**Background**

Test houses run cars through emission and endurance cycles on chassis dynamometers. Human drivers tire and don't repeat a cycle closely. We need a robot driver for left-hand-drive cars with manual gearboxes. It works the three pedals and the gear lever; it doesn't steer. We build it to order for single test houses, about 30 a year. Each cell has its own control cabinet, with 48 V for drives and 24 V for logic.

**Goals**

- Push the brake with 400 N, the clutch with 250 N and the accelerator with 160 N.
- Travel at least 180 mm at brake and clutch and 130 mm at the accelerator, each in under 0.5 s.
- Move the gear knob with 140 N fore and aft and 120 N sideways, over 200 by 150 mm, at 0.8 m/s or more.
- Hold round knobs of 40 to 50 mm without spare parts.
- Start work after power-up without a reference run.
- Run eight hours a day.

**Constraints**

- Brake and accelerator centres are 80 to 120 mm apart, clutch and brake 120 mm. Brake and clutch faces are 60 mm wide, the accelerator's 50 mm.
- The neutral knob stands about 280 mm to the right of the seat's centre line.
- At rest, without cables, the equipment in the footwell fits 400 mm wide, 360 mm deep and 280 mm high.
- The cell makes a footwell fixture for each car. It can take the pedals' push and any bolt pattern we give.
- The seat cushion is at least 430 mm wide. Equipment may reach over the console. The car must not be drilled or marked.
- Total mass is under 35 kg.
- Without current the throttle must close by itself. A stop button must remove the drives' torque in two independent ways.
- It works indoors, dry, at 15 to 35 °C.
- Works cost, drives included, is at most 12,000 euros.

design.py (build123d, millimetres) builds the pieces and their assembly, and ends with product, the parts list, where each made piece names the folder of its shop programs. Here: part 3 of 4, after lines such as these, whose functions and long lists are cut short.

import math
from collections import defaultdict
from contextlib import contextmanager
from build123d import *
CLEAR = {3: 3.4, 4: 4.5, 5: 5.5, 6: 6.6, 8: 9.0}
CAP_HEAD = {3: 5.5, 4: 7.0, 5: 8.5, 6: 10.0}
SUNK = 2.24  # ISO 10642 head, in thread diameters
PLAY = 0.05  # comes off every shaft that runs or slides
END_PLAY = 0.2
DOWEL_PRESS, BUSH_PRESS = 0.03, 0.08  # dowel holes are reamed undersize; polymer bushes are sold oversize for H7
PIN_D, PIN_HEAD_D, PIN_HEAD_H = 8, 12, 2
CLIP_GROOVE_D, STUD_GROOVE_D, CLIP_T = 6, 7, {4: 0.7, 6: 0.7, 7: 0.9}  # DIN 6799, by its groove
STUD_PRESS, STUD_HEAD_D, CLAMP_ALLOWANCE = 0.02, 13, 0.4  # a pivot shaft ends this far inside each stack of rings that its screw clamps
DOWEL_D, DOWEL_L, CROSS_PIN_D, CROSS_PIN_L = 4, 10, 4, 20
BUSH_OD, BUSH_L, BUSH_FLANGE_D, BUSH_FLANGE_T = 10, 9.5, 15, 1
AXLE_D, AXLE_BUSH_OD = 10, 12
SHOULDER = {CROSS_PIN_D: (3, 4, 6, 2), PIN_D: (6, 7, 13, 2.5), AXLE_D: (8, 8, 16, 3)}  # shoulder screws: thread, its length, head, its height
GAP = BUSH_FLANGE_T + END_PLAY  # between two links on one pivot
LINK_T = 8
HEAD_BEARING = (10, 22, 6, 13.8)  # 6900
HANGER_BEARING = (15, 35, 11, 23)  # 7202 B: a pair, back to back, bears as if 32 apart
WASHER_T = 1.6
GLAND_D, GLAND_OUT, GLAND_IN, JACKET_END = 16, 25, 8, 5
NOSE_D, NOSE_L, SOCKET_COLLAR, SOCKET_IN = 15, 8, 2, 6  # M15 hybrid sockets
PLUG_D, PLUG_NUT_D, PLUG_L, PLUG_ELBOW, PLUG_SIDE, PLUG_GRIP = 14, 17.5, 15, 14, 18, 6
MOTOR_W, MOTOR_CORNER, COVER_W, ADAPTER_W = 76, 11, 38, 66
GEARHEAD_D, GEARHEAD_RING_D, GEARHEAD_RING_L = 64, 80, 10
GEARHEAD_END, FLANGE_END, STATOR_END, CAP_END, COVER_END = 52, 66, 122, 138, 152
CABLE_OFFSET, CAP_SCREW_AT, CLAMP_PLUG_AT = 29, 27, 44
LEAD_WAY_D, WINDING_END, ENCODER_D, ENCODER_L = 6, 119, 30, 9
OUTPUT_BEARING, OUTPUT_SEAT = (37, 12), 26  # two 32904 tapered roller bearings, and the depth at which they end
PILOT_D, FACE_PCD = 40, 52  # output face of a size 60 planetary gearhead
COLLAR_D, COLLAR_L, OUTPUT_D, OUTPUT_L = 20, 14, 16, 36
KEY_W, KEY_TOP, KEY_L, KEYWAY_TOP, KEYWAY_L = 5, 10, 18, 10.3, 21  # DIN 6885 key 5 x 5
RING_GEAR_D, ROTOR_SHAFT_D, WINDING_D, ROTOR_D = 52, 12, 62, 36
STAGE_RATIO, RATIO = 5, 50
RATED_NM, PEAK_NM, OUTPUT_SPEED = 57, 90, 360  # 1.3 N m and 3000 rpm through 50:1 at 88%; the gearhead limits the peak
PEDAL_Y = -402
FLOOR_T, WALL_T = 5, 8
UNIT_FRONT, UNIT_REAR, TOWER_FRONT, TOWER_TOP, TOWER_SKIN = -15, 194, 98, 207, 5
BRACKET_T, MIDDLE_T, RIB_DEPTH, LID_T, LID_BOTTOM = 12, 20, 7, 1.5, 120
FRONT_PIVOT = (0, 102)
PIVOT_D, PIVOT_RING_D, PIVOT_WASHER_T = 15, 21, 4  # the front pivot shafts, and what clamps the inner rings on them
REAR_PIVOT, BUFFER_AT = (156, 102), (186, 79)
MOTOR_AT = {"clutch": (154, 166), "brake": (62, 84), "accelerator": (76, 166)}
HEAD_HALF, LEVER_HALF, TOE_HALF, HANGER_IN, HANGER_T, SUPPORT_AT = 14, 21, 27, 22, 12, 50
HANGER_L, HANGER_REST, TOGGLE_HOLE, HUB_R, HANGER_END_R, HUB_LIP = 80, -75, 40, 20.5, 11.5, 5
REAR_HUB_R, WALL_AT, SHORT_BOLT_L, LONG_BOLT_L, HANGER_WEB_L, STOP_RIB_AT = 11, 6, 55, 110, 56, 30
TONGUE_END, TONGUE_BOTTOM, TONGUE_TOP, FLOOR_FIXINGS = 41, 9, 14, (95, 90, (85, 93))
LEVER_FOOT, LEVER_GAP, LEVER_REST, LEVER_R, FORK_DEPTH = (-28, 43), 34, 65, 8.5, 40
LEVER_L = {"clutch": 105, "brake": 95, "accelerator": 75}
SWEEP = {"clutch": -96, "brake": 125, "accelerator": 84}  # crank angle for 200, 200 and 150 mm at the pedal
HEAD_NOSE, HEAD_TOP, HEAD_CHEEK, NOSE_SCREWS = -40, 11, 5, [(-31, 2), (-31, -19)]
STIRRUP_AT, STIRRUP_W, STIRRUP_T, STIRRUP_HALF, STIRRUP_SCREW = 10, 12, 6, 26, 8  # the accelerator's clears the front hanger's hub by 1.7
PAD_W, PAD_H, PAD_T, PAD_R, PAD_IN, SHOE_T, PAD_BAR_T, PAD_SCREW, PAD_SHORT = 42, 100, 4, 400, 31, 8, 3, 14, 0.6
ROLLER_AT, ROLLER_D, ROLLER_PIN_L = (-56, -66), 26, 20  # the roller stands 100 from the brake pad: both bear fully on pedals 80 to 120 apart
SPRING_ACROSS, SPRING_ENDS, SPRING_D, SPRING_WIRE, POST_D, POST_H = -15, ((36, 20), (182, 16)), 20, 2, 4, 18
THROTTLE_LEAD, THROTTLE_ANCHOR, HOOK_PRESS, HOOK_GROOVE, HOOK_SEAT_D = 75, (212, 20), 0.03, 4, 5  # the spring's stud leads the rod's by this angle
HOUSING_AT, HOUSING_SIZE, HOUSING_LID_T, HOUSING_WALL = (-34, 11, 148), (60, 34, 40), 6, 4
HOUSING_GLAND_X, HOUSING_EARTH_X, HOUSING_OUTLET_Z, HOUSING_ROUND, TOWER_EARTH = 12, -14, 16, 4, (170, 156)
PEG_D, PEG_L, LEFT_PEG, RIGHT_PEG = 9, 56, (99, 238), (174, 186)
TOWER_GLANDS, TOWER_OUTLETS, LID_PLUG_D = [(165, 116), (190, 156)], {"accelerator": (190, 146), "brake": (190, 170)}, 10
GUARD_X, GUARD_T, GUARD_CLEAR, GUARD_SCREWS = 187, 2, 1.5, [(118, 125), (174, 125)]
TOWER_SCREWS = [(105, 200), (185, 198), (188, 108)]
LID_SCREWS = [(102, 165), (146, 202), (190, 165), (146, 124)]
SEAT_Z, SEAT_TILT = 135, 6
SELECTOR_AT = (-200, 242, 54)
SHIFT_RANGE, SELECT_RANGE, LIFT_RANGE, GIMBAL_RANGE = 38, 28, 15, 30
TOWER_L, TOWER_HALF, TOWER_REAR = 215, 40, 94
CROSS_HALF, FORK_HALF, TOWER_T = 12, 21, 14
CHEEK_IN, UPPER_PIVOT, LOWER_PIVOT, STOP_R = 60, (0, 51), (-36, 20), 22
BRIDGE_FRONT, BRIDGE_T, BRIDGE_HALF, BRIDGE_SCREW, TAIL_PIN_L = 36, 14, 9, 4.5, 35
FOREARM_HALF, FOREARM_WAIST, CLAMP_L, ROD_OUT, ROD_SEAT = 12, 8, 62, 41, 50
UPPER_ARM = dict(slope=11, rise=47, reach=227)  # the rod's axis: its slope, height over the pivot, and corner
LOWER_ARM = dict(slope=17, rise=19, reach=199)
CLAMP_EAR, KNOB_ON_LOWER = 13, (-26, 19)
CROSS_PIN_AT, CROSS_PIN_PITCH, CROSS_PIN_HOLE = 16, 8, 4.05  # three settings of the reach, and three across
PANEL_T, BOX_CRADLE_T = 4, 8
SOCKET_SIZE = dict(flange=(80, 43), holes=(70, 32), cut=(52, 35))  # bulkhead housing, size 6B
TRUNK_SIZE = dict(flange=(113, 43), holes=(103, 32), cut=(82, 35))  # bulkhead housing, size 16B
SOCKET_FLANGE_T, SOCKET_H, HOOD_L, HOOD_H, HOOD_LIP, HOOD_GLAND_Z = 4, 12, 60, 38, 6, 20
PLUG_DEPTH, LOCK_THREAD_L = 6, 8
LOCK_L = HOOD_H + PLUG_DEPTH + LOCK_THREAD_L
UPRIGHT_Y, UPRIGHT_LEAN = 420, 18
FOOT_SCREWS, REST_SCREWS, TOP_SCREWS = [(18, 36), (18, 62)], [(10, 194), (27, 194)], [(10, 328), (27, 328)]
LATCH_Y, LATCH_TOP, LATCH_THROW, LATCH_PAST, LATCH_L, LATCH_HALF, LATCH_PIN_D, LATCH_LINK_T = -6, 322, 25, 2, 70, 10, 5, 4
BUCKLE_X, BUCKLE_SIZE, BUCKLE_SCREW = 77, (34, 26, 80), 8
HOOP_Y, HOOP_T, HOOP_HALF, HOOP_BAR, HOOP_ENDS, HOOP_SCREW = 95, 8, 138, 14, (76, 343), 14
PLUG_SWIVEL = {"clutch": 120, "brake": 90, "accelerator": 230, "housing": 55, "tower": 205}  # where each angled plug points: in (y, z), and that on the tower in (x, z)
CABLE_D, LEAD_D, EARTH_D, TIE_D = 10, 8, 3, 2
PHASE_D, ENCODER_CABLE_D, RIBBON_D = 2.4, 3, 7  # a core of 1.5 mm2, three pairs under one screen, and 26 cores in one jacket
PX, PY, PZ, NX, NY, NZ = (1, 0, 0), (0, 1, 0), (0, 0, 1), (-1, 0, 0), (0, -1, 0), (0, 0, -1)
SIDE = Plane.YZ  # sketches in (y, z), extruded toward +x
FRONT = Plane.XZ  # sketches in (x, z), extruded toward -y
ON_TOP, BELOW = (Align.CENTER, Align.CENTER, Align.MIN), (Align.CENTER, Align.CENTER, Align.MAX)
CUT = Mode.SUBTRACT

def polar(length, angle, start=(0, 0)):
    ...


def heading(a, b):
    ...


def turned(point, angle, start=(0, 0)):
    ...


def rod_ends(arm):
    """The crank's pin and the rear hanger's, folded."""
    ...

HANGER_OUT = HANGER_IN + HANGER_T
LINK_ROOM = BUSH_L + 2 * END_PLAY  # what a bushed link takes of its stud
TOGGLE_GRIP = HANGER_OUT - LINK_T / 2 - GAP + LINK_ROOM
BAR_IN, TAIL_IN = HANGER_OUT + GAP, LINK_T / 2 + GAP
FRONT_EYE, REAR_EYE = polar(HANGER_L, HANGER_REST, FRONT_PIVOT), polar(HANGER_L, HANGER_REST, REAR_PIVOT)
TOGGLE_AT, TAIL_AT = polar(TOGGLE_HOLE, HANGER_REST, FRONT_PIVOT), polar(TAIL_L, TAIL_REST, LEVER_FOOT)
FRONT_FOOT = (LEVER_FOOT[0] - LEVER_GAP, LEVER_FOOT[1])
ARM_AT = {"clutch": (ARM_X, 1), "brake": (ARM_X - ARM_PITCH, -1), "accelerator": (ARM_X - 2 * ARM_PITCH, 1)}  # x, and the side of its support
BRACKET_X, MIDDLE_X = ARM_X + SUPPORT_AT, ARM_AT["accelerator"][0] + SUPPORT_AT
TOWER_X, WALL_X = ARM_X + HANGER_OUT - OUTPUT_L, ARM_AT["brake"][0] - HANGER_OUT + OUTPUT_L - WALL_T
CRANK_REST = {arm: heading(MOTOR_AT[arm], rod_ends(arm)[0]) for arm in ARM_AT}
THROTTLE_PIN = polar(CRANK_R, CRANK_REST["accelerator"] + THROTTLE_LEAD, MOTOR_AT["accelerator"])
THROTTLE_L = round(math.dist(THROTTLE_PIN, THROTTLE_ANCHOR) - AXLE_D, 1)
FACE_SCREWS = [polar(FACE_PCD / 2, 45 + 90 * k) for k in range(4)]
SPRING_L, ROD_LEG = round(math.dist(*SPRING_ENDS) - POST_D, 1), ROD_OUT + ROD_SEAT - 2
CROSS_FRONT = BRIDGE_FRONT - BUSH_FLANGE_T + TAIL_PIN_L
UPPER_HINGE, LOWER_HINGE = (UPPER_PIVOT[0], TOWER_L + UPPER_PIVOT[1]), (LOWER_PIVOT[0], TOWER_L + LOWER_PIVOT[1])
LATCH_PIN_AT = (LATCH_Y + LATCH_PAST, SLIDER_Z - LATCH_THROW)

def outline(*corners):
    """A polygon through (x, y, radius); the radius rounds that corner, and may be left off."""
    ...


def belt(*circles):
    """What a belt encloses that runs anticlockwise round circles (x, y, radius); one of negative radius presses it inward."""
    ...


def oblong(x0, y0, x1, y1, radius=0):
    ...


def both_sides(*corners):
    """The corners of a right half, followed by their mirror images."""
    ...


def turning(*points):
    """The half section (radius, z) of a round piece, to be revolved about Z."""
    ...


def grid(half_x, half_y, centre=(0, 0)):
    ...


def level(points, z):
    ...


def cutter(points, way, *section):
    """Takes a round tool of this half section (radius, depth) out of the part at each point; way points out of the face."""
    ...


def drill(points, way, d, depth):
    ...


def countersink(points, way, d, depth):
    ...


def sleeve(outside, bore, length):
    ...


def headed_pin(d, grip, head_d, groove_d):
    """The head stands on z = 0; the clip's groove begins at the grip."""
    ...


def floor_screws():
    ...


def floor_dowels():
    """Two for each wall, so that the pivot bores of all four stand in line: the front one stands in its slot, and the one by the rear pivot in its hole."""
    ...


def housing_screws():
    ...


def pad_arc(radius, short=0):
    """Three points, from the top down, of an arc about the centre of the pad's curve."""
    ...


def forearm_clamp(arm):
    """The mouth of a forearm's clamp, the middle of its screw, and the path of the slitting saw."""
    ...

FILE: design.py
def make_latch_lever():
    """About its pivot, shut: the link's pin lies past the centre, and the handle bears on the rest."""
    rest = 2 - LATCH_Y
    with BuildPart() as part:
        extrude(outline((-7, 7, 6), (-7, -36, 20), (-9, -LATCH_L, 4), (rest, -LATCH_L, 3), (rest, -40, 3), (rest - 1, 7, 6)), 20, both=True)
        extrude(SIDE * outline(*((y, z, r) for z, y, r in both_sides((LATCH_HALF, 20, 0), (LATCH_HALF, -34, 6), (6, -42, 6), (6, 12 - LATCH_L, 6), (20, 12 - LATCH_L, 3), (20, -LATCH_L - 5, 0)))), 20, both=True, mode=Mode.INTERSECT)
        extrude(SIDE * oblong(-14, -4 - END_PLAY, 20, 4 + END_PLAY, 3), 20, both=True, mode=CUT)
        drill([(0, 0, LATCH_HALF)], PZ, LATCH_PIN_D - DOWEL_PRESS, 2 * LATCH_HALF)
        drill([(LATCH_PAST, -LATCH_THROW, LATCH_HALF)], PZ, LATCH_PIN_D, 2 * LATCH_HALF)
    return part.part


def make_latch_link():
    length = math.dist((LATCH_Y, LATCH_TOP), LATCH_PIN_AT)
    with BuildPart() as part:
        extrude(belt((0, 0, 5.5), (length, 0, 5.5)), LATCH_LINK_T)
        drill([(0, 0, LATCH_LINK_T), (length, 0, LATCH_LINK_T)], PZ, LATCH_PIN_D, LATCH_LINK_T)
    return part.part


def hoop_screws():
    return [(k * HOOP_SCREW, screws[0][1]) for screws in (REST_SCREWS, TOP_SCREWS) for k in (-1, 1)]


def make_back_hoop():
    """In (x, z) of the upright: a frame on a spine, which bears on the seat's back rest."""
    (bottom, top), half, bar, spine, post, waist = HOOP_ENDS, HOOP_HALF, HOOP_BAR, 24, 56, 209
    with BuildPart() as part:
        extrude(outline(*both_sides((40, bottom, 10), (half, bottom + 34, 14), (half, top - 40, 12), (72, top, 20))), HOOP_T)
        for k in (-1, 1):
            for window in ([(spine, bottom + 20), (44, bottom + 17), (half - bar, bottom + 44), (half - bar, waist - bar / 2), (spine, waist - bar / 2)],
                           [(post + bar / 2, waist + bar / 2), (half - bar, waist + bar / 2), (half - bar, top - 50), (post + bar / 2, top - 20)],
                           [(spine, waist + bar / 2), (post - bar / 2, waist + bar / 2), (post - bar / 2, top - 22), (spine, top - 22)]):
                extrude(outline(*((k * x, z, 5) for x, z in window)), HOOP_T, mode=CUT)
        for a, b in ((bottom + 24, 170), (224, 304)):
            extrude(belt((0, a, 10), (0, b, 10)), HOOP_T, mode=CUT)
        countersink(level(hoop_screws(), 0), NZ, 5, HOOP_T)
    return part.part


# ================================================================ bought parts
def hex_socket(top, across, depth):
    extrude(Plane.XY.offset(top) * outline(*(polar(across / math.sqrt(3), 60 * k) for k in range(6))), -depth, mode=CUT)


def shank(d, length):
    return [(d / 2, 0.5 - length), (d / 2 - 0.5, -length), (0, -length)]


def make_cap_screw(d, length):
    r = CAP_HEAD[d] / 2
    with BuildPart() as part:
        revolve(turning((0, d), (r - 0.08 * d, d), (r, 0.9 * d), (r, 0), (d / 2, 0), *shank(d, length)), Axis.Z)
        hex_socket(d, 0.8 * d, 0.55 * d)
    return part.part


def make_button_screw(d, length):
    r, h = {3: 2.85, 4: 3.8, 5: 4.75, 6: 5.25}[d], 0.55 * d
    with BuildPart() as part:
        revolve(turning((0, h), (0.42 * r, h), (0.9 * r, 0.42 * h), (r, 0.15 * h), (r, 0), (d / 2, 0), *shank(d, length)), Axis.Z)
        hex_socket(h, 0.62 * d, 0.35 * d)
    return part.part


def make_sunk_screw(d, length):
    with BuildPart() as part:
        revolve(turning((0, 0), (SUNK * d / 2, 0), (d / 2, (1 - SUNK) * d / 2), *shank(d, length)), Axis.Z)
        hex_socket(0, 0.62 * d, 0.4 * d)
    return part.part


def make_set_screw(d, length):
    with BuildPart() as part:
        revolve(turning((0, 0), (d / 2, 0), *shank(d, length)), Axis.Z)
        hex_socket(0, d / 2, 0.45 * d)
    return part.part


def make_shoulder_screw(d, length):
    """The shoulder seats on z = 0."""
    thread_d, thread_l, head_d, head_h = SHOULDER[d]
    r, head, top = (d - PLAY) / 2, head_d / 2, length + head_h
    with BuildPart() as part:
        revolve(turning((0, top), (head - 0.4, top), (head, top - 0.4), (head, length), (r, length), (r, 0), (thread_d / 2, 0), *shank(thread_d, thread_l)), Axis.Z)
        hex_socket(top, d / 2, head_h)
    return part.part


def make_dowel(d, length):
    with BuildPart() as part:
        Cylinder(d / 2, length, align=ON_TOP)
        chamfer(part.edges().filter_by(GeomType.CIRCLE), d / 10)
    return part.part


def make_bush(bore, outside, length=BUSH_L):
    """The flange stands on z = 0."""
    flange, r, end = BUSH_FLANGE_D + bore - PIN_D, (outside + BUSH_PRESS) / 2, BUSH_FLANGE_T - length
    with BuildPart() as part:
        revolve(turning((bore / 2, BUSH_FLANGE_T), (flange / 2, BUSH_FLANGE_T), (flange / 2, 0), (r, 0), (r, end), (bore / 2, end)), Axis.Z)
    return part.part


def make_clip(groove, outside):
    with BuildPart() as part:
        Cylinder(outside / 2, CLIP_T[groove], align=ON_TOP)
        Hole(groove / 2)
        extrude(outline((0, -0.42 * groove), (outside, -0.42 * groove), (outside, 0.42 * groove), (0, 0.42 * groove)), CLIP_T[groove], mode=CUT)
    return part.part


def make_latch_pin():
    return headed_pin(LATCH_PIN_D, 2 * (LATCH_HALF + END_PLAY + LATCH_LINK_T) + END_PLAY, 8, 4)


def make_inner_ring(size):
    return sleeve(size[3], size[0], size[2])


def make_outer_ring(size):
    return sleeve(size[1], size[3] + 0.6, size[2])


def make_insert(d, length):
    with BuildPart() as part:
        Cylinder(d / 2 + 0.5, length, align=BELOW)
        Hole(d / 2)
    return part.part


def make_spring_post():
    """M4, with the spring's hook under its head."""
    with BuildPart() as part:
        revolve(turning((0, POST_H), (POST_D / 2 + SPRING_WIRE, POST_H), (POST_D / 2 + SPRING_WIRE, POST_H - 1.5), (POST_D / 2, POST_H - 1.5), (POST_D / 2, 2), (3.5, 2), (3.5, 0), (2, 0), *shank(4, 4.5)), Axis.Z)
    return part.part


def make_gland():
    with BuildPart() as part:
        revolve(turning((0, -8), (8, -8), (8, 0), (7.6, 0), (7.6, 19), (10, 20), (7.6, 25), (0, 25)), Axis.Z)
        for z, height, across in ((0, 3.5, 19), (5.5, 13.5, 18.4)):
            extrude(Plane.XY.offset(z) * outline(*(polar(across / math.sqrt(3), 60 * k) for k in range(6))), height)
        Hole(5.2)
    return part.part


def socket_nose(plane):
    """The threaded nose of a keyed hybrid socket, standing on this plane."""
    with Locations(plane):
        Cylinder(NOSE_D / 2, NOSE_L, align=ON_TOP)
    drill([plane.origin + plane.z_dir * NOSE_L], plane.z_dir, NOSE_D - 4, NOSE_L - 2)


def make_lead_socket():
    with BuildPart() as part:
        Cylinder(GLAND_D / 2, SOCKET_IN, align=BELOW)
        extrude(outline(*(polar(10.5, 60 * k) for k in range(6))), SOCKET_COLLAR)
        socket_nose(Plane.XY.offset(SOCKET_COLLAR))
        drill([(0, 0, -SOCKET_IN)], NZ, CABLE_D, SOCKET_IN)
    return part.part


def lead_plug(angled):
    """Seats on a socket's nose at z = 0; the lead leaves along Z, or through a swivelling elbow along X."""
    r, nut, length = PLUG_D / 2, PLUG_NUT_D / 2, PLUG_ELBOW + PLUG_D / 2 + 1 if angled else PLUG_L
    with BuildPart() as part:
        revolve(turning((0, 0), (NOSE_D / 2, 0), (NOSE_D / 2, 1 - NOSE_L), (nut, 1 - NOSE_L), (nut, 3), (r, 4), (r, length - 1), (r - 1, length), (0, length)), Axis.Z)
        with Locations((0, 0, 3 - NOSE_L)), PolarLocations(nut + 0.5, 12):
            Cylinder(1, NOSE_L - 2, align=ON_TOP, mode=CUT)
        if angled:
            with Locations(Plane((0, 0, PLUG_ELBOW), z_dir=PX)):
                Cylinder(r - 0.5, PLUG_SIDE, align=ON_TOP)
        drill([(PLUG_SIDE, 0, PLUG_ELBOW) if angled else (0, 0, PLUG_L)], PX if angled else PZ, LEAD_D + 0.2, PLUG_GRIP)
    return part.part


def make_lid_plug():
    """Rubber, squeezed in its hole."""
    r = LID_PLUG_D / 2
    with BuildPart() as part:
        revolve(turning((0, 1.2), (r, 1.2), (r + 1.5, 0), (r + 0.2, 0), (r + 0.2, -2), (r - 0.5, -4), (0, -4)), Axis.Z)
    return part.part


def make_gland_nut():
    with BuildPart() as part:
        extrude(outline(*(polar(11, 60 * k) for k in range(6))), 3)
        Hole(GLAND_D / 2)
    return part.part


def indexing_lever(stud):
    """A lever that lifts and resets on its M5 stud; its handle points along X."""
    with BuildPart() as part:
        revolve(turning((0, 17), (5, 17), (6, 15), (6, 6), (4.5, 5), (4.5, 0), (2.5, 0), *shank(5, stud)), Axis.Z)
        extrude(FRONT * outline((0, 9), (33, 14, 2), (33, 20, 2), (0, 16)), 3.5, both=True)
    return part.part


def make_flat_lever():
    """A low screw lever with an M5 x 20 stud; its handle lies along X."""
    with BuildPart() as part:
        revolve(turning((0, 6), (5, 6, 1), (5, 0), (2.5, 0), *shank(5, 20)), Axis.Z)
        extrude(FRONT * outline((0, 1.5), (40, 3, 1), (40, 7, 1), (0, 5.5)), 3.5, both=True)
    return part.part


def make_ball_knob():
    with BuildPart() as part:
        revolve(turning((0, 30), (7, 26), (3, 17), (3, 0), (2.5, 0), *shank(5, 6)), Axis.Z)
        with Locations((0, 0, 35)):
            Sphere(14)
    return part.part


def make_leg_knob():
    with BuildPart() as part:
        revolve(turning((0, 9), (13, 9), (16, 6), (16, 0), (4, 0), *shank(8, 20)), Axis.Z)
        with PolarLocations(17.5, 12):
            Cylinder(2.5, 9, align=ON_TOP, mode=CUT)
    return part.part


def motor_square(width=MOTOR_W, corner=MOTOR_CORNER):
    half = width / 2
    return outline(*(turned(point, 90 * k) + (3,) for k in range(4) for point in ((half, half - corner), (half - corner, half))))


def planets(sun, z, length):
    """Three planets without their teeth, between a sun of this diameter and the ring gear."""
    with Locations((0, 0, z)), PolarLocations((RING_GEAR_D + sun) / 4, 3):
        Cylinder((RING_GEAR_D - sun) / 4 - 0.2, length, align=BELOW)


OUTPUT_SUN, INPUT_SUN = RING_GEAR_D / (STAGE_RATIO - 1), RING_GEAR_D / (RATIO / STAGE_RATIO - 1)


def make_gearhead_housing():
    ring, body, seat = GEARHEAD_RING_D / 2, GEARHEAD_D / 2, OUTPUT_BEARING[0] / 2
    with BuildPart() as part:
        revolve(turning((COLLAR_D / 2 + 0.2, 3), (PILOT_D / 2, 3), (PILOT_D / 2, 0), (ring, 0), (ring, -GEARHEAD_RING_L), (body, -GEARHEAD_RING_L), (body, -GEARHEAD_END), (RING_GEAR_D / 2, -GEARHEAD_END),
                        (RING_GEAR_D / 2, -OUTPUT_SEAT), (seat, -OUTPUT_SEAT), (seat, -1), (COLLAR_D / 2 + 0.2, -1)), Axis.Z)
        with Locations(Plane((0, 2 - body, -CLAMP_PLUG_AT), z_dir=NY)):
            Cylinder(6, 4, align=ON_TOP)  # the plug over the pinion's clamp screw
        with Locations((0, 0, -GEARHEAD_RING_L)), PolarLocations(ring - 4, 8, 22.5):
            Cylinder(2.75, 3, align=BELOW)
        drill(level(FACE_SCREWS, 0), PZ, 5, 10)
    return part.part


def make_gearhead_output():
    with BuildPart() as part:
        revolve(turning((0, OUTPUT_L - END_PLAY), (OUTPUT_D / 2 - 0.5, OUTPUT_L - END_PLAY), (OUTPUT_D / 2, OUTPUT_L - 0.7), (OUTPUT_D / 2, COLLAR_L), (COLLAR_D / 2, COLLAR_L), (COLLAR_D / 2, -OUTPUT_SEAT - 0.2),
                        (24, -OUTPUT_SEAT - 0.2), (24, -29), (4, -29), (4, -21), (0, -21)), Axis.Z)
        with Locations((OUTPUT_D / 2, 0, COLLAR_L + 2)):
            Box(2 * KEY_TOP - OUTPUT_D, KEY_W, KEY_L, align=ON_TOP)
        planets(OUTPUT_SUN, -29, 11)
        drill([(0, 0, OUTPUT_L)], PZ, 6, 14)
    return part.part


def make_gearhead_stage():
    with BuildPart() as part:
        revolve(turning((0, -21.2), (4 - PLAY / 2, -21.2), (4 - PLAY / 2, -29.2), (OUTPUT_SUN / 2, -29.2), (OUTPUT_SUN / 2, -40.5), (24, -40.5), (24, -44), (0, -44)), Axis.Z)
        planets(INPUT_SUN, -44, 7)
    return part.part


def make_motor_flange():
    with BuildPart() as part:
        extrude(Plane.XY.offset(-GEARHEAD_END) * motor_square(ADAPTER_W, 7), GEARHEAD_END - FLANGE_END)
        drill([(0, 0, -FLANGE_END)], NZ, 28, 8)
        Hole(ROTOR_SHAFT_D / 2 + 2)
    return part.part


def make_motor_stator():
    with BuildPart() as part:
        extrude(Plane.XY.offset(-FLANGE_END) * motor_square(MOTOR_W - 1), FLANGE_END - STATOR_END)
        drill([(0, 0, -FLANGE_END)], PZ, WINDING_D, STATOR_END - FLANGE_END)
    return part.part

def make_motor_end_cap():
    """The rear shield with its four sunk tie screws, its encoder cover, and its socket toward +X."""
    with BuildPart() as part:
        extrude(Plane.XY.offset(-STATOR_END) * motor_square(), STATOR_END - CAP_END)
        chamfer(part.edges().group_by(Axis.Z)[0], 2)
        extrude(Plane.XY.offset(-CAP_END) * motor_square(COVER_W + 2, 5), CAP_END - COVER_END)
        chamfer(part.edges().group_by(Axis.Z)[0], 1.5)
        cutter(level(grid(CAP_SCREW_AT, CAP_SCREW_AT), -CAP_END), NZ, (3.25, 0), (3.25, 1), (1.4, 1), (1.4, 3))
        socket_nose(Plane((CABLE_OFFSET, 0, -CAP_END), z_dir=NZ))
        cutter([(0, 0, -STATOR_END)], PZ, (14, 0), (14, 8), (8, 8), (8, 12), (17, 12), (17, COVER_END - STATOR_END - 2))
        drill([(CABLE_OFFSET, 0, -STATOR_END)], PZ, LEAD_WAY_D, CAP_END - STATOR_END)
        extrude(FRONT * oblong(10, 1 - CAP_END, CABLE_OFFSET, 7 - CAP_END), LEAD_WAY_D / 3, both=True, mode=CUT)
    return part.part


def make_motor_rotor():
    r = (ROTOR_SHAFT_D - PLAY) / 2
    with BuildPart() as part:
        revolve(turning((0, -44.5), (INPUT_SUN / 2, -44.5), (INPUT_SUN / 2, -GEARHEAD_END), (r, -GEARHEAD_END), (r, -FLANGE_END - 0.1), (8, -FLANGE_END - 0.1), (8, -FLANGE_END - 8), (ROTOR_D / 2, -FLANGE_END - 8),
                        (ROTOR_D / 2, 8 - STATOR_END), (8, 8 - STATOR_END), (8, 0.1 - STATOR_END), (r, 0.1 - STATOR_END), (r, 5 - CAP_END), (3, 5 - CAP_END), (3, 5 - COVER_END), (0, 5 - COVER_END)), Axis.Z)
    return part.part


def make_bulkhead(size, height):
    """A flanged housing along X, with its insert through the panel."""
    (length, width), (cut_l, cut_w) = size["flange"], size["cut"]
    with BuildPart() as part:
        extrude(oblong(-length / 2, -width / 2, length / 2, width / 2, 4), SOCKET_FLANGE_T)
        extrude(oblong(10 - length / 2, -width / 2, length / 2 - 10, width / 2, 4), height)
        extrude(oblong(1 - cut_l / 2, 1 - cut_w / 2, cut_l / 2 - 1, cut_w / 2 - 1, 2), -12)
        extrude(Plane.XY.offset(height) * oblong(-cut_l / 2, -cut_w / 2, cut_l / 2, cut_w / 2, 2), -PLUG_DEPTH, mode=CUT)
        drill(level(grid(size["holes"][0] / 2, size["holes"][1] / 2), SOCKET_FLANGE_T), PZ, CLEAR[4], SOCKET_FLANGE_T)
    return part.part


def make_drive_socket():
    with BuildPart() as part:
        add(make_bulkhead(SOCKET_SIZE, SOCKET_H))
        drill([(0, 0, SOCKET_H - PLUG_DEPTH)], PZ, 4, LOCK_THREAD_L + 2)
    return part.part


def make_trunk_insert():
    length, width = TRUNK_SIZE["cut"]
    with BuildPart() as part:
        extrude(oblong(-length / 2, -width / 2, length / 2, width / 2, 2), 5)
        extrude(Plane.XY.offset(5) * oblong(-4, -width / 2, 4, width / 2), -3, mode=CUT)  # parts the two modules
        with Locations((0, 0, 2)):
            Cylinder(3.5, 5, align=ON_TOP)
        drill([(0, 0, 7)], PZ, 4, 5)
        with Locations(*((k * (length / 4 + 2), 0, 5) for k in (-1, 1))), GridLocations(7, 6, 5, 5):
            Hole(1.5, 4)
    return part.part


def make_plug_hood():
    """Stands on its socket, along X; the cable leaves toward -X."""
    width, (cut_l, cut_w) = SOCKET_SIZE["flange"][1], SOCKET_SIZE["cut"]
    with BuildPart() as part:
        extrude(oblong(-HOOD_L / 2, 1 - width / 2, HOOD_L / 2, width / 2 - 1, 4), HOOD_H)
        fillet(part.edges().group_by(Axis.Z)[-1], 3)
        extrude(oblong(-HOOD_L / 2 - 1, -width / 2 - 1, HOOD_L / 2 + 1, width / 2 + 1, 5), HOOD_LIP)
        extrude(oblong(-cut_l / 2, -cut_w / 2, cut_l / 2, cut_w / 2, 2), -PLUG_DEPTH)
        extrude(Plane.XY.offset(6) * oblong(-cut_l / 2, -cut_w / 2, cut_l / 2, cut_w / 2, 2), HOOD_H - 9, mode=CUT)
        drill([(-HOOD_L / 2, 0, HOOD_GLAND_Z)], NX, GLAND_D, 10)
        Hole(CLEAR[4] / 2)
    return part.part


def make_plug_knob():
    """Its M4 spindle passes through the hood, and draws it onto the socket."""
    with BuildPart() as part:
        revolve(turning((0, 5), (16, 5, 2), (16, 0), (2, 0), *shank(4, LOCK_L)), Axis.Z)
        extrude(Plane.XY.offset(5) * belt((-11, 0, 3), (11, 0, 3)), 4)
    return part.part


def make_stop_button():
    """Mushroom, bezel and bush; the contact block clamps the panel from below."""
    with BuildPart() as part:
        revolve(turning((0, 36), (16, 36, 5), (16, 12, 1), (11, 10), (11, 5), (14.5, 5), (14.5, 0), (11, 0), (11, -PANEL_T - 10), (0, -PANEL_T - 10)), Axis.Z)
        extrude(oblong(-1.5, 0, 1.5, 12.8), -PANEL_T)
    return part.part


def make_contact_block():
    with BuildPart() as part:
        extrude(Plane.XY.offset(-PANEL_T) * oblong(-15, -15, 15, 15, 2), -40)
        drill([(0, 0, -PANEL_T)], PZ, 22, 10)
    return part.part


def make_buckle():
    """A cam buckle for a seat strap; its back lies on z = 0, and the strap enters from -Y."""
    w, d, h = BUCKLE_SIZE
    with BuildPart() as part:
        extrude(SIDE * outline((12, 0), (12, d - 6, 6), (-20, d, 40), (12 - h, d - 4, 6), (12 - h, 0)), w / 2, both=True)
        fillet(part.edges().filter_by(lambda edge: edge.center().Z > 1 and abs(edge.center().X) > w / 2 - 0.1), 3)
        with Locations((0, 12 - h, 13)):
            Box(w - 8, 28, 14, mode=CUT)
        for y in (-2, 21 - h):  # windows in which the strap shows
            extrude(Plane.XY.offset(d - 10) * belt((-6, y, 2), (6, y, 2)), 12, mode=CUT)
        drill([(0, k * BUCKLE_SCREW, 0) for k in (-1, 1)], NZ, 4, 10)
    return part.part


def make_buckle_lever():
    w, _, h = BUCKLE_SIZE
    with BuildPart() as part:
        extrude(SIDE * outline((26 - h, 10), (26 - h, 20), (10 - h, 20, 3), (-16 - h, 36, 2), (-19 - h, 31, 2), (6 - h, 10, 6)), w / 2 - 4, both=True)
    return part.part


# ================================================================ putting it together
def at(origin, z=PZ, x=None):
    return Plane(origin, x_dir=x, z_dir=z).location


def flat(x, point=(0, 0), angle=0, hand=1):
    """A flat piece along the car at x, with its X at this angle in (y, z) and its Z toward hand."""
    return at((x, *point), (hand, 0, 0), (0, *polar(1, angle)))


PEDAL = Pos(0, PEDAL_Y, 0)
SEAT = Pos(0, 0, SEAT_Z) * Rot(X=SEAT_TILT)
SELECTOR = SEAT * Pos(*SELECTOR_AT)
UPRIGHT = SEAT * Pos(0, UPRIGHT_Y, 0) * Rot(X=-UPRIGHT_LEAN)


def world(frame, point):
    return [round(v, 4) for v in (frame * Pos(*point)).position]


def toward(frame, way):
    return [round(v, 6) for v in (frame * Pos(*way)).position - frame.position]


class Build:
    """Collects each copy's place and body, the order of assembly, and the lists of the product."""

    def __init__(self):
        self.frame, self.places, self.bodies, self.order = Location(), defaultdict(list), defaultdict(list, frame=[]), []
        self.lists, self.ends = defaultdict(list), {}

    def copy(self, name, place, body):
        self.places[name].append(self.frame * place)
        self.bodies[body].append(f"{name}-{len(self.places[name])}")
        return self.bodies[body][-1]

    def step(self, copies, way=None, travel=60):
        self.order.append({"put": list(copies)} | ({"from": toward(self.frame, way), "travel": travel} if way else {}))
        return copies

    def put(self, name, place, way=None, travel=60, body="frame", press=None):
        (copy,) = self.step([self.copy(name, place, body)], way, travel)
        if press:
            self.join(copy, press, "press")
        return copy

    def fit(self, name, points, way, body="frame", travel=None, press=None):
        """Copies that stand on a face and go straight into it: screws, bushes, washers."""
        copies = [self.copy(name, at(point, way), body) for point in points]
        for copy in copies if press else ():
            self.join(copy, press, "press")
        return self.step(copies, way, travel or 2 + (int(name.rpartition("x")[2]) if "screw" in name else 10))

    def join(self, a, b, how):
        self.lists["joins"].append([a, b, how])

    @contextmanager
    def group(self, name, way=None, travel=60):
        """What is put inside this is built aside, and then goes in as one."""
        outer, self.order = self.order, []
        yield
        outer.append({"group": name, "steps": self.order})
        self.order = outer
        self.step(["@" + name], way, travel)

    def hinge(self, moves, on, point, axis, name=None, **more):
        self.lists["joints"].append({"name": name or moves, "type": "hinge", "on": on, "moves": moves, "at": world(self.frame, point), "axis": toward(self.frame, axis)} | more)

    def loop(self, a, b, point, axis):
        self.lists["loops"].append({"between": [a, b], "at": world(self.frame, point), "axis": toward(self.frame, axis)})

    def stop(self, joint, angle, a, b):
        self.lists["stops"].append({"joint": joint, "at": angle, "between": [a, b]})

    def copies(self, name, shape):
        return [place * shape for place in self.places[name]]


def bushes(b, piece, middles, axis, half, body, name="Bush 8"):
    """A flanged bush into each end of the bores through these points."""
    for k in (1, -1):
        b.fit(name, [Vector(middle) + Vector(axis) * k * half for middle in middles], Vector(axis) * k, body, press=piece)


def bearing(b, size, point, way, seat, outer_body, inner_body):
    """Pressed into its seat from way, down to this point."""
    rings = [b.copy(f"Bearing {size} outer ring", at(point, way), outer_body), b.copy(f"Bearing {size} inner ring", at(point, way), inner_body)]
    b.step(rings, way, 20)
    b.join(rings[0], seat, "press")
    return rings[1]


def pin(b, name, head, way, grip, clip_way, body, clip="Clip 6"):
    """A headed pin, and its clip from the side."""
    b.put(name, at(head, way), way, grip + 4, body)
    b.put(clip, at(Vector(head) - Vector(way) * grip, -Vector(way), -Vector(clip_way)), clip_way, 12, body)


def stud(b, head, way, seat, body, name="Link stud"):
    """Pressed in from way, up to its head."""
    return b.put(name, at(head, way), way, 100 if name == "Anchor stud" else 60 if "spring" in name else 28, body, seat)


def stud_clip(b, head, way, body):
    b.put("Clip 7", at(Vector(head) - Vector(way) * (HANGER_T + LINK_ROOM), -Vector(way), PY), NY, 14, body)


def dowels(b, points, face, plate):
    """Driven from below through a plate, until half of each stands in the wall on this face of it."""
    b.fit(f"Dowel {DOWEL_D}x{DOWEL_L}", level(points, face + DOWEL_L / 2), NZ, travel=DOWEL_L + 6, press=plate)


def plug(b, name, nose, way, side=None):
    """Screws a plug onto a socket's nose, and keeps the end of its lead; an angled one points to this side."""
    place = at(nose, way, side)
    b.put("Angled plug" if side else "Straight plug", place, way, NOSE_L + 2)
    mouth = place * (at((PLUG_SIDE, 0, PLUG_ELBOW), PX) if side else Pos(Z=PLUG_L))
    b.ends[name] = (world(b.frame * mouth, (0, 0, 0)), toward(b.frame * mouth, PZ), PLUG_GRIP)


def end_screw(b, point, way, body="frame", washer="Washer M6"):
    b.fit(washer, [point], way, body)
    b.fit("Button screw M6x10", [Vector(point) + Vector(way) * WASHER_T], way, body)


def cable(d, finish, start, *through):
    """From a terminal through points to a terminal. A terminal is its mouth, the way out of it, and perhaps how far the cable runs on inside."""
    *between, end = through
    points = [Vector(point) for point in (start[0], *between, end[0])]
    legs = [(after - before).normalized() for before, after in zip(points, points[1:])]
    ways = [Vector(start[1]), *((arrive + leave).normalized() for arrive, leave in zip(legs, legs[1:])), -Vector(end[1])]
    run = [*((points[0] - ways[0] * depth, ways[0]) for depth in start[2:]), *zip(points, ways), *((points[-1] + ways[-1] * depth, ways[-1]) for depth in end[2:])]
    return {"d": d, "finish": finish, "through": [["frame", [round(v, 2) for v in point], [round(v, 3) for v in way]] for point, way in run]}


def planes_along(through, side):
    """A plane across a cable at each of its points; their x, which begins toward side, doesn't twist."""
    planes = []
    for _, point, way in through:
        side = (side - Vector(way) * side.dot(Vector(way))).normalized()
        planes.append(Plane(point, x_dir=side, z_dir=way))
    return planes


def cores(start, *through, encoder=True):
    """Three single phase cores and the encoder's cable side by side, where a drive cable's jacket is stripped."""
    planes = planes_along(cable(0, None, start, *through)["through"], Vector(1, 2, 3))
    lay = [(PHASE_D, "#e2621e rubber", polar(2.2, 70 * k) if encoder else polar(1.4, 120 * k)) for k in (-1, 0, 1)] + [(ENCODER_CABLE_D, "grey plastic", (-1.2, 0))] * encoder
    return [{"d": d, "finish": finish, "through": [["frame", world(plane.location, (*offset, 0)), toward(plane.location, PZ)] for plane in planes]} for d, finish, offset in lay]


def motor_leads(frame):
    """Inside a motor's cap: the three phases from the socket to the winding, and the signal pairs to the encoder."""
    spot = lambda x, depth: world(frame, (x, 0, -depth))
    end = lambda x, depth, way: (spot(x, depth), toward(frame, way))
    phases = end(CABLE_OFFSET + 0.7, CAP_END, PZ), end(CABLE_OFFSET - 0.5, WINDING_END, NZ)
    signals = end(CABLE_OFFSET - 2, CAP_END, PZ), spot(19.5, CAP_END - 5.5), end(ENCODER_D / 2 - 2, COVER_END - 2 - ENCODER_L, PZ)
    return [cable(4.4, "#e2621e rubber", *phases), cable(1.6, "grey plastic", *signals)]


def gear_motor(b, joint, face, way, clock, key, screw, sense, span, side=None):
    """One drive on its wall: way is its shaft's direction, clock where its socket lies, key where the key lies, side where its plug points."""
    fixed, turning_with, output = at(face, way, clock), at(face, way, key), f"{joint} drive"
    inside = lambda depth: fixed * Pos(Z=-depth)
    parts = {name: b.copy(name, place, body) for name, place, body in (
        ("Gearhead housing", fixed, "frame"), ("Gearhead output", turning_with, output), ("Gearhead first stage", turning_with, f"{joint} first stage"), ("Motor flange", fixed, "frame"),
        ("Motor stator", fixed, "frame"), ("Motor winding", inside(WINDING_END), "frame"), ("Motor rotor", fixed, f"{joint} rotor"), ("Motor end cap", fixed, "frame"), ("Motor encoder", inside(COVER_END - 2), "frame"))}
    bearings = [b.copy(name, inside(depth), "frame") for name, depth in (("Gearhead bearing", OUTPUT_SEAT), ("Gearhead bearing", OUTPUT_BEARING[1] + 1), ("Motor bearing", FLANGE_END), ("Motor bearing", STATOR_END + 8))]
    b.step([*parts.values(), *bearings], -Vector(way), OUTPUT_L + 4)
    b.fit(screw, [(fixed * Pos(x, y, WALL_T)).position for x, y in FACE_SCREWS], way)
    plug(b, f"{joint} motor", (fixed * Pos(CABLE_OFFSET, 0, -CAP_END - NOSE_L)).position, -Vector(way), side)
    b.lists["cables"] += motor_leads(b.frame * fixed)
    b.hinge(output, "frame", face, sense, joint, range=span)
    for part, faster_than, slower, ratio, depth in (("first stage", joint, "Gearhead output", STAGE_RATIO, OUTPUT_SEAT), ("rotor", f"{joint} first stage", "Gearhead first stage", RATIO / STAGE_RATIO, FLANGE_END)):
        b.hinge(f"{joint} {part}", "frame", inside(depth).position, sense)
        follower = parts["Motor rotor" if part == "rotor" else "Gearhead first stage"]
        b.lists["couples"].append({"follows": f"{joint} {part}", "drive": faster_than, "ratio": ratio, "between": [follower, parts[slower]], "unit": True})
    b.lists["drives"].append({"joint": joint, "by": [parts["Motor stator"], parts["Motor rotor"]], "rated": RATED_NM, "peak": PEAK_NM, "speed": OUTPUT_SPEED})


def pedal_drive(b, arm, clock, side):
    """The accelerator's gearhead sits beyond its support; the other two on the arm's own side."""
    (x, hand), centre = ARM_AT[arm], MOTOR_AT[arm]
    way = -hand if arm == "accelerator" else hand
    end = x + hand * (HANGER_IN if arm == "accelerator" else HANGER_OUT)
    key = (0, *polar(1, CRANK_REST[arm]))
    gear_motor(b, arm, (end - way * OUTPUT_L, *centre), (way, 0, 0), clock, key, "Sunk screw M5x16", (math.copysign(1, SWEEP[arm]), 0, 0), [0, abs(SWEEP[arm])], (0, *polar(1, side)))


def crank_screw(b, arm):
    x, hand = ARM_AT[arm]
    across, way = (HANGER_IN, -hand) if arm == "accelerator" else (HANGER_OUT, hand)
    end_screw(b, (x + hand * across, *MOTOR_AT[arm]), (way, 0, 0), f"{arm} drive", "Large washer M6")


def first_stage(b, arm):
    """Spacer and buffer on the support; then carrier, hangers, rod and crank slide onto the front pivot shaft."""
    (x, hand), (crank_pin, eye) = ARM_AT[arm], rod_ends(arm)
    out, inward, carrier, rod, front, rear = (hand, 0, 0), (-hand, 0, 0), f"{arm} carrier", f"{arm} rod", f"{arm} front hanger", f"{arm} rear hanger"
    spot = lambda across, point: (x + hand * across, *point)
    b.fit("Pivot spacer", [spot(SUPPORT_AT, FRONT_PIVOT)], inward, travel=30)
    (buffer,) = b.fit("Buffer sleeve", [spot(SUPPORT_AT, BUFFER_AT)], inward)
    b.fit("Shoulder screw 8x10", [spot(SUPPORT_AT, BUFFER_AT)], inward, travel=20)
    with b.group(f"{arm} first stage", inward, 40):
        beam = b.put(carrier.capitalize(), flat(x), body=carrier)
        b.fit("Bush 10", [spot(BAR_IN, REAR_EYE)], inward, carrier, press=beam)
        b.fit("Spring post", [spot(SPRING_ACROSS, (SPRING_ENDS[0][0], TONGUE_TOP))], PZ, carrier, 30)
        with b.group(front, PZ, 40):
            piece = b.put("Front hanger", flat(x + hand * HANGER_IN, FRONT_PIVOT, HANGER_REST, hand), body=front)
            for k in (0, 1):
                bearing(b, 7202, spot(HANGER_IN + HUB_LIP + k * HANGER_BEARING[2], FRONT_PIVOT), out, piece, front, "frame")
            bushes(b, piece, [spot(0, FRONT_EYE)], PX, LEVER_HALF, front)
        pin(b, "Hanger pin", spot(-TOE_HALF, FRONT_EYE), inward, TOE_HALF + BAR_IN + LINK_T + END_PLAY, NZ, carrier)
        with b.group(rear, inward, 30):
            hanger = b.put("Brake hanger" if arm == "brake" else "Bell crank", flat(x + hand * HANGER_IN, REAR_PIVOT, HANGER_REST, hand), body=rear)
            bushes(b, hanger, [spot((SUPPORT_AT + WALL_AT) / 2, REAR_PIVOT)], PX, (SUPPORT_AT - WALL_AT) / 2 - GAP, rear, "Bush 10")
            stud(b, spot(HANGER_IN, REAR_EYE), inward, hanger, rear)
            stud(b, spot(HANGER_OUT, eye), out, hanger, rear)
        stud_clip(b, spot(HANGER_IN, REAR_EYE), inward, rear)
        with b.group(rod, inward, 20):
            piece = b.put("Brake rod" if arm == "brake" else "Crank rod", flat(x + hand * (HANGER_IN - GAP), crank_pin, heading(crank_pin, eye), hand), body=rod)
            b.fit("Bush 10", [spot(HANGER_IN - GAP, point) for point in (crank_pin, eye)], out, rod, press=piece)
        stud_clip(b, spot(HANGER_OUT, eye), out, rear)
        way = -hand if arm == "accelerator" else hand
        hub = x + hand * (HANGER_IN + HANGER_T / 2) + way * (HANGER_T / 2 - OUTPUT_L + COLLAR_L)
        with b.group(f"{arm} crank", out, 60):
            piece = b.put("Accelerator crank" if arm == "accelerator" else "Crank", flat(hub, MOTOR_AT[arm], CRANK_REST[arm], way), body=f"{arm} drive")
            stud(b, spot(HANGER_OUT, crank_pin), out, piece, f"{arm} drive")
            if arm == "accelerator":
                stud(b, spot(HANGER_OUT, THROTTLE_PIN), out, piece, f"{arm} drive", "Crank spring stud")
        stud_clip(b, spot(HANGER_OUT, crank_pin), out, f"{arm} drive")
    b.stop(arm, 0, hanger, buffer)
    b.fit("Pivot washer", [spot(HANGER_IN + HUB_LIP, FRONT_PIVOT)], inward)
    b.fit("Sunk screw M6x12", [spot(HANGER_IN + HUB_LIP - PIVOT_WASHER_T, FRONT_PIVOT)], inward)
    b.hinge(front, "frame", spot(HANGER_OUT, FRONT_PIVOT), PX)
    b.hinge(rear, "frame", spot(HANGER_IN + HANGER_T / 2, REAR_PIVOT), PX)
    b.hinge(rod, f"{arm} drive", spot(HANGER_IN - 5, crank_pin), PX)
    b.loop(rod, rear, spot(HANGER_IN - 5, eye), PX)
    b.hinge(carrier, rear, spot(BAR_IN + 4, REAR_EYE), PX)
    b.loop(carrier, front, spot(LEVER_HALF - 4, FRONT_EYE), PX)


def return_spring(b, arm):
    (x, hand), slope = ARM_AT[arm], heading(*SPRING_ENDS[::-1])
    rear, front = [(x + hand * SPRING_ACROSS, *polar(POST_D / 2 + along, slope, SPRING_ENDS[1])) for along in (0, SPRING_L)]
    b.fit("Spring post", [(rear[0], SPRING_ENDS[1][0], FLOOR_T)], PZ, travel=20)
    copy = b.put("Return spring", at(rear, (0, *polar(1, slope))), (-hand, 0, 0), 20)
    b.lists["springs"].append({"copy": copy, "from": ["frame", world(b.frame, rear)], "to": [f"{arm} carrier", world(b.frame, front)]})


def throttle_spring(b):
    x, slope = ARM_AT["accelerator"][0] + SPRING_ACROSS, heading(THROTTLE_ANCHOR, THROTTLE_PIN)
    lower, upper = [(x, *polar(AXLE_D / 2 + along, slope, THROTTLE_ANCHOR)) for along in (0, THROTTLE_L)]
    copy = b.put("Throttle spring", at(lower, (0, *polar(1, slope))), NX, 30)
    b.lists["springs"].append({"copy": copy, "from": ["frame", world(b.frame, lower)], "to": ["accelerator drive", world(b.frame, upper)]})


def second_stage(b, arm):
    """Head, levers and toggle link are built aside, and pinned into the carrier's toe."""
    (x, hand), length = ARM_AT[arm], LEVER_L[arm]
    out, inward, head, toggle, carrier = (hand, 0, 0), (-hand, 0, 0), f"{arm} head", f"{arm} toggle", f"{arm} carrier"
    feet = {"front": FRONT_FOOT, "rear": LEVER_FOOT}
    tops = {end: polar(length, LEVER_REST, foot) for end, foot in feet.items()}
    nose, tail = flat(x, tops["front"]), (x + hand * (TAIL_IN + HANGER_T), *TAIL_AT)
    on_nose = lambda y, z, across: (nose * Pos(y, z, across)).position
    with b.group(f"{arm} second stage", PZ, 60):
        piece = b.put("Pedal head", nose, body=head)
        bushes(b, piece, [(x, *top) for top in tops.values()], PX, HEAD_HALF, head)
        for end, foot in feet.items():
            body = f"{arm} {end} lever"
            with b.group(body, (0, *polar(-1, LEVER_REST)), 45):
                piece = b.put(body.capitalize(), flat(x, foot, LEVER_REST), body=body)
                bushes(b, piece, [(x, *foot)], PX, LEVER_HALF, body)
                if end == "rear":
                    stud(b, tail, out, piece, body)
            pin(b, "Head pin", (x + LEVER_HALF - PIN_HEAD_H, *tops[end]), PX, 2 * LEVER_HALF - PIN_HEAD_H + END_PLAY, PZ, body)
            b.hinge(body, carrier, (x, *foot), PX)
        with b.group(toggle, inward, 20):
            piece = b.put("Toggle link", flat(x + hand * LINK_T / 2, TOGGLE_AT, heading(TOGGLE_AT, TAIL_AT), hand), body=toggle)
            b.fit("Bush 10", [(x + hand * LINK_T / 2, *point) for point in (TOGGLE_AT, TAIL_AT)], out, toggle, press=piece)
        stud_clip(b, tail, out, f"{arm} rear lever")
        for name, (y, z) in zip(("Nose spacer", "Nose bumper"), NOSE_SCREWS):
            b.put(name, at(on_nose(y, z, HEAD_CHEEK - HEAD_HALF), PX), NY, 30, head)
        if arm == "accelerator":
            b.put("Accelerator finger", nose, NX, 20, head)
            axle_foot = on_nose(*ROLLER_AT, -HEAD_HALF - LINK_T)
            b.put("Accelerator roller", at(axle_foot - Vector(END_PLAY, 0, 0), NX), NX, 20, "accelerator roller")
            b.fit("Shoulder screw 8x20", [axle_foot], NX, head, 30)
            b.hinge("accelerator roller", head, axle_foot - Vector(ROLLER_PIN_L / 2, 0, 0), PX)
        else:
            with b.group(f"{arm} shoe", NX, 20):
                shoe = b.put("Pedal shoe", nose, body=head)
                b.join(b.put("Pedal pad", nose, NY, 20, head), shoe, "glue")
                top = on_nose(pad_arc(PAD_R)[0][0] + SHOE_T / 2, HEAD_TOP, -PAD_IN - PAD_W / 2)
                b.put("Pad bar", Pos(top), PZ, 20, head)
                b.fit("Sunk screw M3x10", [top + Vector(k * PAD_SCREW, 0, PAD_BAR_T) for k in (-1, 1)], PZ, head)
        b.fit("Cap screw M5x35" if arm == "accelerator" else "Cap screw M5x40", [on_nose(y, z, HEAD_HALF) for y, z in NOSE_SCREWS], PX, head)
        if arm != "clutch":
            top = on_nose(STIRRUP_AT, HEAD_TOP, 0)
            b.put("Head stirrup", Pos(top), PZ, 20, head)
            b.fit("Sunk screw M4x14", [top + Vector(k * STIRRUP_SCREW, 0, STIRRUP_T) for k in (-1, 1)], PZ, head)
    free_side = -1 if arm == "accelerator" else 1
    for foot in feet.values():
        pin(b, "Toe pin", (x + free_side * TOE_HALF, *foot), (free_side, 0, 0), 2 * TOE_HALF + END_PLAY, NZ, carrier)
    pin(b, "Toggle pin", (x + hand * (HANGER_OUT - TOGGLE_GRIP), *TOGGLE_AT), inward, TOGGLE_GRIP, NY, f"{arm} front hanger", "Clip 7")
    b.hinge(head, f"{arm} rear lever", (x, *tops["rear"]), PX)
    b.loop(head, f"{arm} front lever", (x, *tops["front"]), PX)
    b.hinge(toggle, f"{arm} front hanger", (x, *TOGGLE_AT), PX)
    b.loop(toggle, f"{arm} rear lever", (x, *TAIL_AT), PX)


def lead_socket(b, name, point, way, side=None):
    b.put("Lead socket", at(point, way, PZ), way, SOCKET_IN + 2)
    plug(b, name, Vector(point) + Vector(way) * (SOCKET_COLLAR + NOSE_L), way, side)


def pedal_unit(b):
    b.frame, feet, outside = PEDAL, floor_screws(), BRACKET_X + BRACKET_T
    floor = b.put("Floor plate", Location())

    def from_below(wall, d, points):
        dowels(b, floor_dowels()[wall], FLOOR_T, floor)
        b.fit(f"Sunk screw M{d}x{4 * d - 4}", level(points, 0), NZ)

    middle = b.put("Middle bracket", flat(MIDDLE_X), PZ)
    from_below("middle", 5, feet[5][3:])
    stud(b, (MIDDLE_X + MIDDLE_T, *THROTTLE_ANCHOR), PX, middle, "frame", "Anchor stud")
    b.fit("Long pivot shaft", [(MIDDLE_X - SUPPORT_AT + HANGER_IN + HUB_LIP + CLAMP_ALLOWANCE, *FRONT_PIVOT)], PX, travel=50)
    pedal_drive(b, "accelerator", PY, PLUG_SWIVEL["accelerator"])
    first_stage(b, "brake")
    second_stage(b, "brake")
    return_spring(b, "brake")
    with b.group("brake drive", PX, 40):
        b.put("Brake wall", flat(WALL_X))
        pedal_drive(b, "brake", NY, PLUG_SWIVEL["brake"])
    from_below("brake", 4, feet[4][2:])
    crank_screw(b, "brake")
    first_stage(b, "accelerator")
    crank_screw(b, "accelerator")
    b.fit("Washer M10", [(ARM_AT["accelerator"][0] + WALL_AT, *REAR_PIVOT)], NX)
    b.fit(f"Shoulder screw 10x{LONG_BOLT_L}", [(WALL_X, *REAR_PIVOT)], NX, travel=LONG_BOLT_L + 10)
    second_stage(b, "accelerator")
    return_spring(b, "accelerator")
    throttle_spring(b)
    with b.group("clutch drive", PY, 110):
        b.put("Cable tower", flat(TOWER_X))
        pedal_drive(b, "clutch", NY, PLUG_SWIVEL["clutch"])
        b.fit("Gland", [(x, y, TOWER_TOP) for x, y in TOWER_GLANDS], PZ)
    from_below("tower", 4, feet[4][:2])
    with b.group("clutch arm", PX, 160):
        b.put("Side bracket", flat(BRACKET_X))
        b.put("Short pivot shaft", at((outside, *FRONT_PIVOT), NX), PX, 40)
        b.put("Crank guard", flat(GUARD_X), NX, 10)
        b.fit("Cap screw M3x16", [(GUARD_X + 3.5, *point) for point in GUARD_SCREWS], NX, travel=22)
        first_stage(b, "clutch")
        second_stage(b, "clutch")
    from_below("side", 5, feet[5][:3])
    b.fit("Cap screw M4x16", [(outside - 5, *point) for point in TOWER_SCREWS], PX, travel=24)
    b.fit(f"Shoulder screw 10x{SHORT_BOLT_L}", [(TOWER_X + WALL_T, *REAR_PIVOT)], PX, travel=SHORT_BOLT_L + 10)
    crank_screw(b, "clutch")
    return_spring(b, "clutch")
    for arm, (x, z) in TOWER_OUTLETS.items():
        lead_socket(b, f"{arm} outlet", (x, TOWER_FRONT, z), NY, FRONT.from_local_coords(polar(1, PLUG_SWIVEL["tower"])) if arm == "accelerator" else None)
    lid = b.put("Tower lid", flat(outside), PX, 10)
    b.fit("Button screw M3x8", [(outside + LID_T, *point) for point in LID_SCREWS], PX)
    b.fit("Lid plug", [(outside + LID_T, *MOTOR_AT["clutch"])], PX, press=lid)
    x, y, z = HOUSING_AT
    b.put("Cable housing", Pos(x, y, z), PZ)
    b.fit("Cap screw M4x12", [(MIDDLE_X + MIDDLE_T / 2, y + k, z + HOUSING_WALL) for k in (-6, 6)], PZ, travel=50)
    lead_socket(b, "clutch outlet", (x + HOUSING_SIZE[0] / 2, y, z + HOUSING_OUTLET_Z), PX, (0, *polar(1, PLUG_SWIVEL["housing"])))
    b.put("Housing lid", Pos(x, y, z + HOUSING_SIZE[2]), PZ, 10)
    top = z + HOUSING_SIZE[2] + HOUSING_LID_T
    b.fit("Sunk screw M3x12", [(x + u, y + v, top) for u, v in housing_screws()], PZ)
    b.fit("Gland", [(x + HOUSING_GLAND_X, y, top)], PZ)
    b.fit("Cap screw M4x8", [(x + HOUSING_EARTH_X, y, top), (*TOWER_EARTH, TOWER_TOP)], PZ)  # earth terminals
    for x, y, z in ((MIDDLE_X + WALL_T / 2, *LEFT_PEG), (RIGHT_PEG[0], TOWER_FRONT, RIGHT_PEG[1])):
        b.fit("Carrying peg", [(x, y, z)], NY)
        b.fit("Cap screw M5x65", [(x, y - PEG_L, z)], NY)


def clamp_lever(b, place, body="frame", name="Flat lever"):
    b.put(name, place, Plane(place).z_dir, 22, body)


def forearm_group(b, end, hinge, arm):
    body, place = f"{end} forearm", flat(0, hinge, arm["slope"])
    b.fit("Forearm spacer", [(-CHEEK_IN, *hinge)], PX, "head", 140)
    with b.group(body, PX, 100):
        piece = b.put(body.capitalize(), place, body=body)
        bushes(b, piece, [(0, *hinge)], PX, FOREARM_HALF, body, "Bush 10")
        corner = Pos(0, *turned((-arm["reach"], arm["rise"]), arm["slope"], hinge)) * Rot(X=arm["slope"])
        b.join(b.put(f"{end} rod".capitalize(), corner, (0, *polar(-1, arm["slope"])), ROD_SEAT + 2, body), piece, "clamp")
        clamp_lever(b, place * Pos(*forearm_clamp(arm)[1], FOREARM_HALF) * Rot(Z=5), body)
        if end == "upper":
            b.put("Shoulder screw 4x20", place * at((forearm_clamp(arm)[0] + CROSS_PIN_AT, arm["rise"], CROSS_PIN_L - END_PLAY - FOREARM_HALF), NZ), NX, 26, body)
        knob = place * (at((0, 13, 0), PY) if end == "upper" else Pos(*KNOB_ON_LOWER, FOREARM_HALF))
        b.put("Ball knob", knob, Plane(knob).z_dir, 10, body)
    b.fit("Forearm spacer", [(FOREARM_HALF + GAP, *hinge)], PX, "head", 60)
    return piece


def selector_head(b):
    """Cheeks, top axle, bridge and both forearms, built from the right cheek across."""
    top, outside, bridge = (0, TOWER_L), CHEEK_IN + LINK_T, BRIDGE_FRONT + BRIDGE_T / 2
    cheek = b.put("Right head cheek", flat(-CHEEK_IN, top), body="head")
    rings = [bearing(b, 6900, (-CHEEK_IN - HEAD_BEARING[2], *top), PX, cheek, "head", "top axle")]
    with b.group("top axle", PX, 20):
        axle_copy = b.put("Top axle", at((0, *top), PX, NZ), body="top axle")
        bushes(b, axle_copy, [(k * TOWER_HALF, *top) for k in (-1, 1)], PY, CROSS_HALF, "top axle")
    with b.group("bridge", PX, 20):
        piece = b.put("Head bridge", Pos(0, *top), body="head")
        bushes(b, piece, [(0, (BRIDGE_FRONT + CROSS_FRONT - GAP) / 2, TOWER_L)], PY, (CROSS_FRONT - GAP - BRIDGE_FRONT) / 2, "head", "Bush 10")
        with b.group("rear cross", PY, 20):
            piece = b.put("Rear cross", Pos(0, TOWER_REAR, TOWER_L), body="rear cross")
            bushes(b, piece, [(0, TOWER_REAR, TOWER_L)], PX, CROSS_HALF, "rear cross")
        b.fit(f"Shoulder screw 10x{TAIL_PIN_L}", [(0, CROSS_FRONT, TOWER_L)], NY, "rear cross", 50)
    b.fit("Forearm axle", [(-outside, *hinge) for hinge in (UPPER_HINGE, LOWER_HINGE)], PX, "head", 12)
    forearm_group(b, "lower", LOWER_HINGE, LOWER_ARM)
    upper = forearm_group(b, "upper", UPPER_HINGE, UPPER_ARM)
    (rod,) = b.fit("Stop rod", [(END_PLAY - CHEEK_IN - 5, *polar(STOP_R, -90, UPPER_HINGE))], PX, "head", 80)
    with b.group("left cheek", PX, 20):
        cheek = b.put("Left head cheek", flat(CHEEK_IN, top), body="head")
        rings.append(bearing(b, 6900, (CHEEK_IN + HEAD_BEARING[2], *top), NX, cheek, "head", "top axle"))
    for ring in rings:
        b.join(ring, axle_copy, "press")
    for k in (-1, 1):
        b.fit("Cap screw M4x16", [(k * outside, bridge, TOWER_L + j * BRIDGE_SCREW) for j in (-1, 1)], (k, 0, 0), "head")
        for hinge in (UPPER_HINGE, LOWER_HINGE):
            end_screw(b, (k * outside, *hinge), (k, 0, 0), "head", "Large washer M6" if hinge == UPPER_HINGE else "Washer M6")
    b.hinge("upper forearm", "head", (0, *UPPER_HINGE), NX, "forearm lift", range=[0, LIFT_RANGE], holds_by="load")
    b.hinge("lower forearm", "head", (0, *LOWER_HINGE), NX)
    for angle in (0, LIFT_RANGE):
        b.stop("forearm lift", angle, upper, rod)
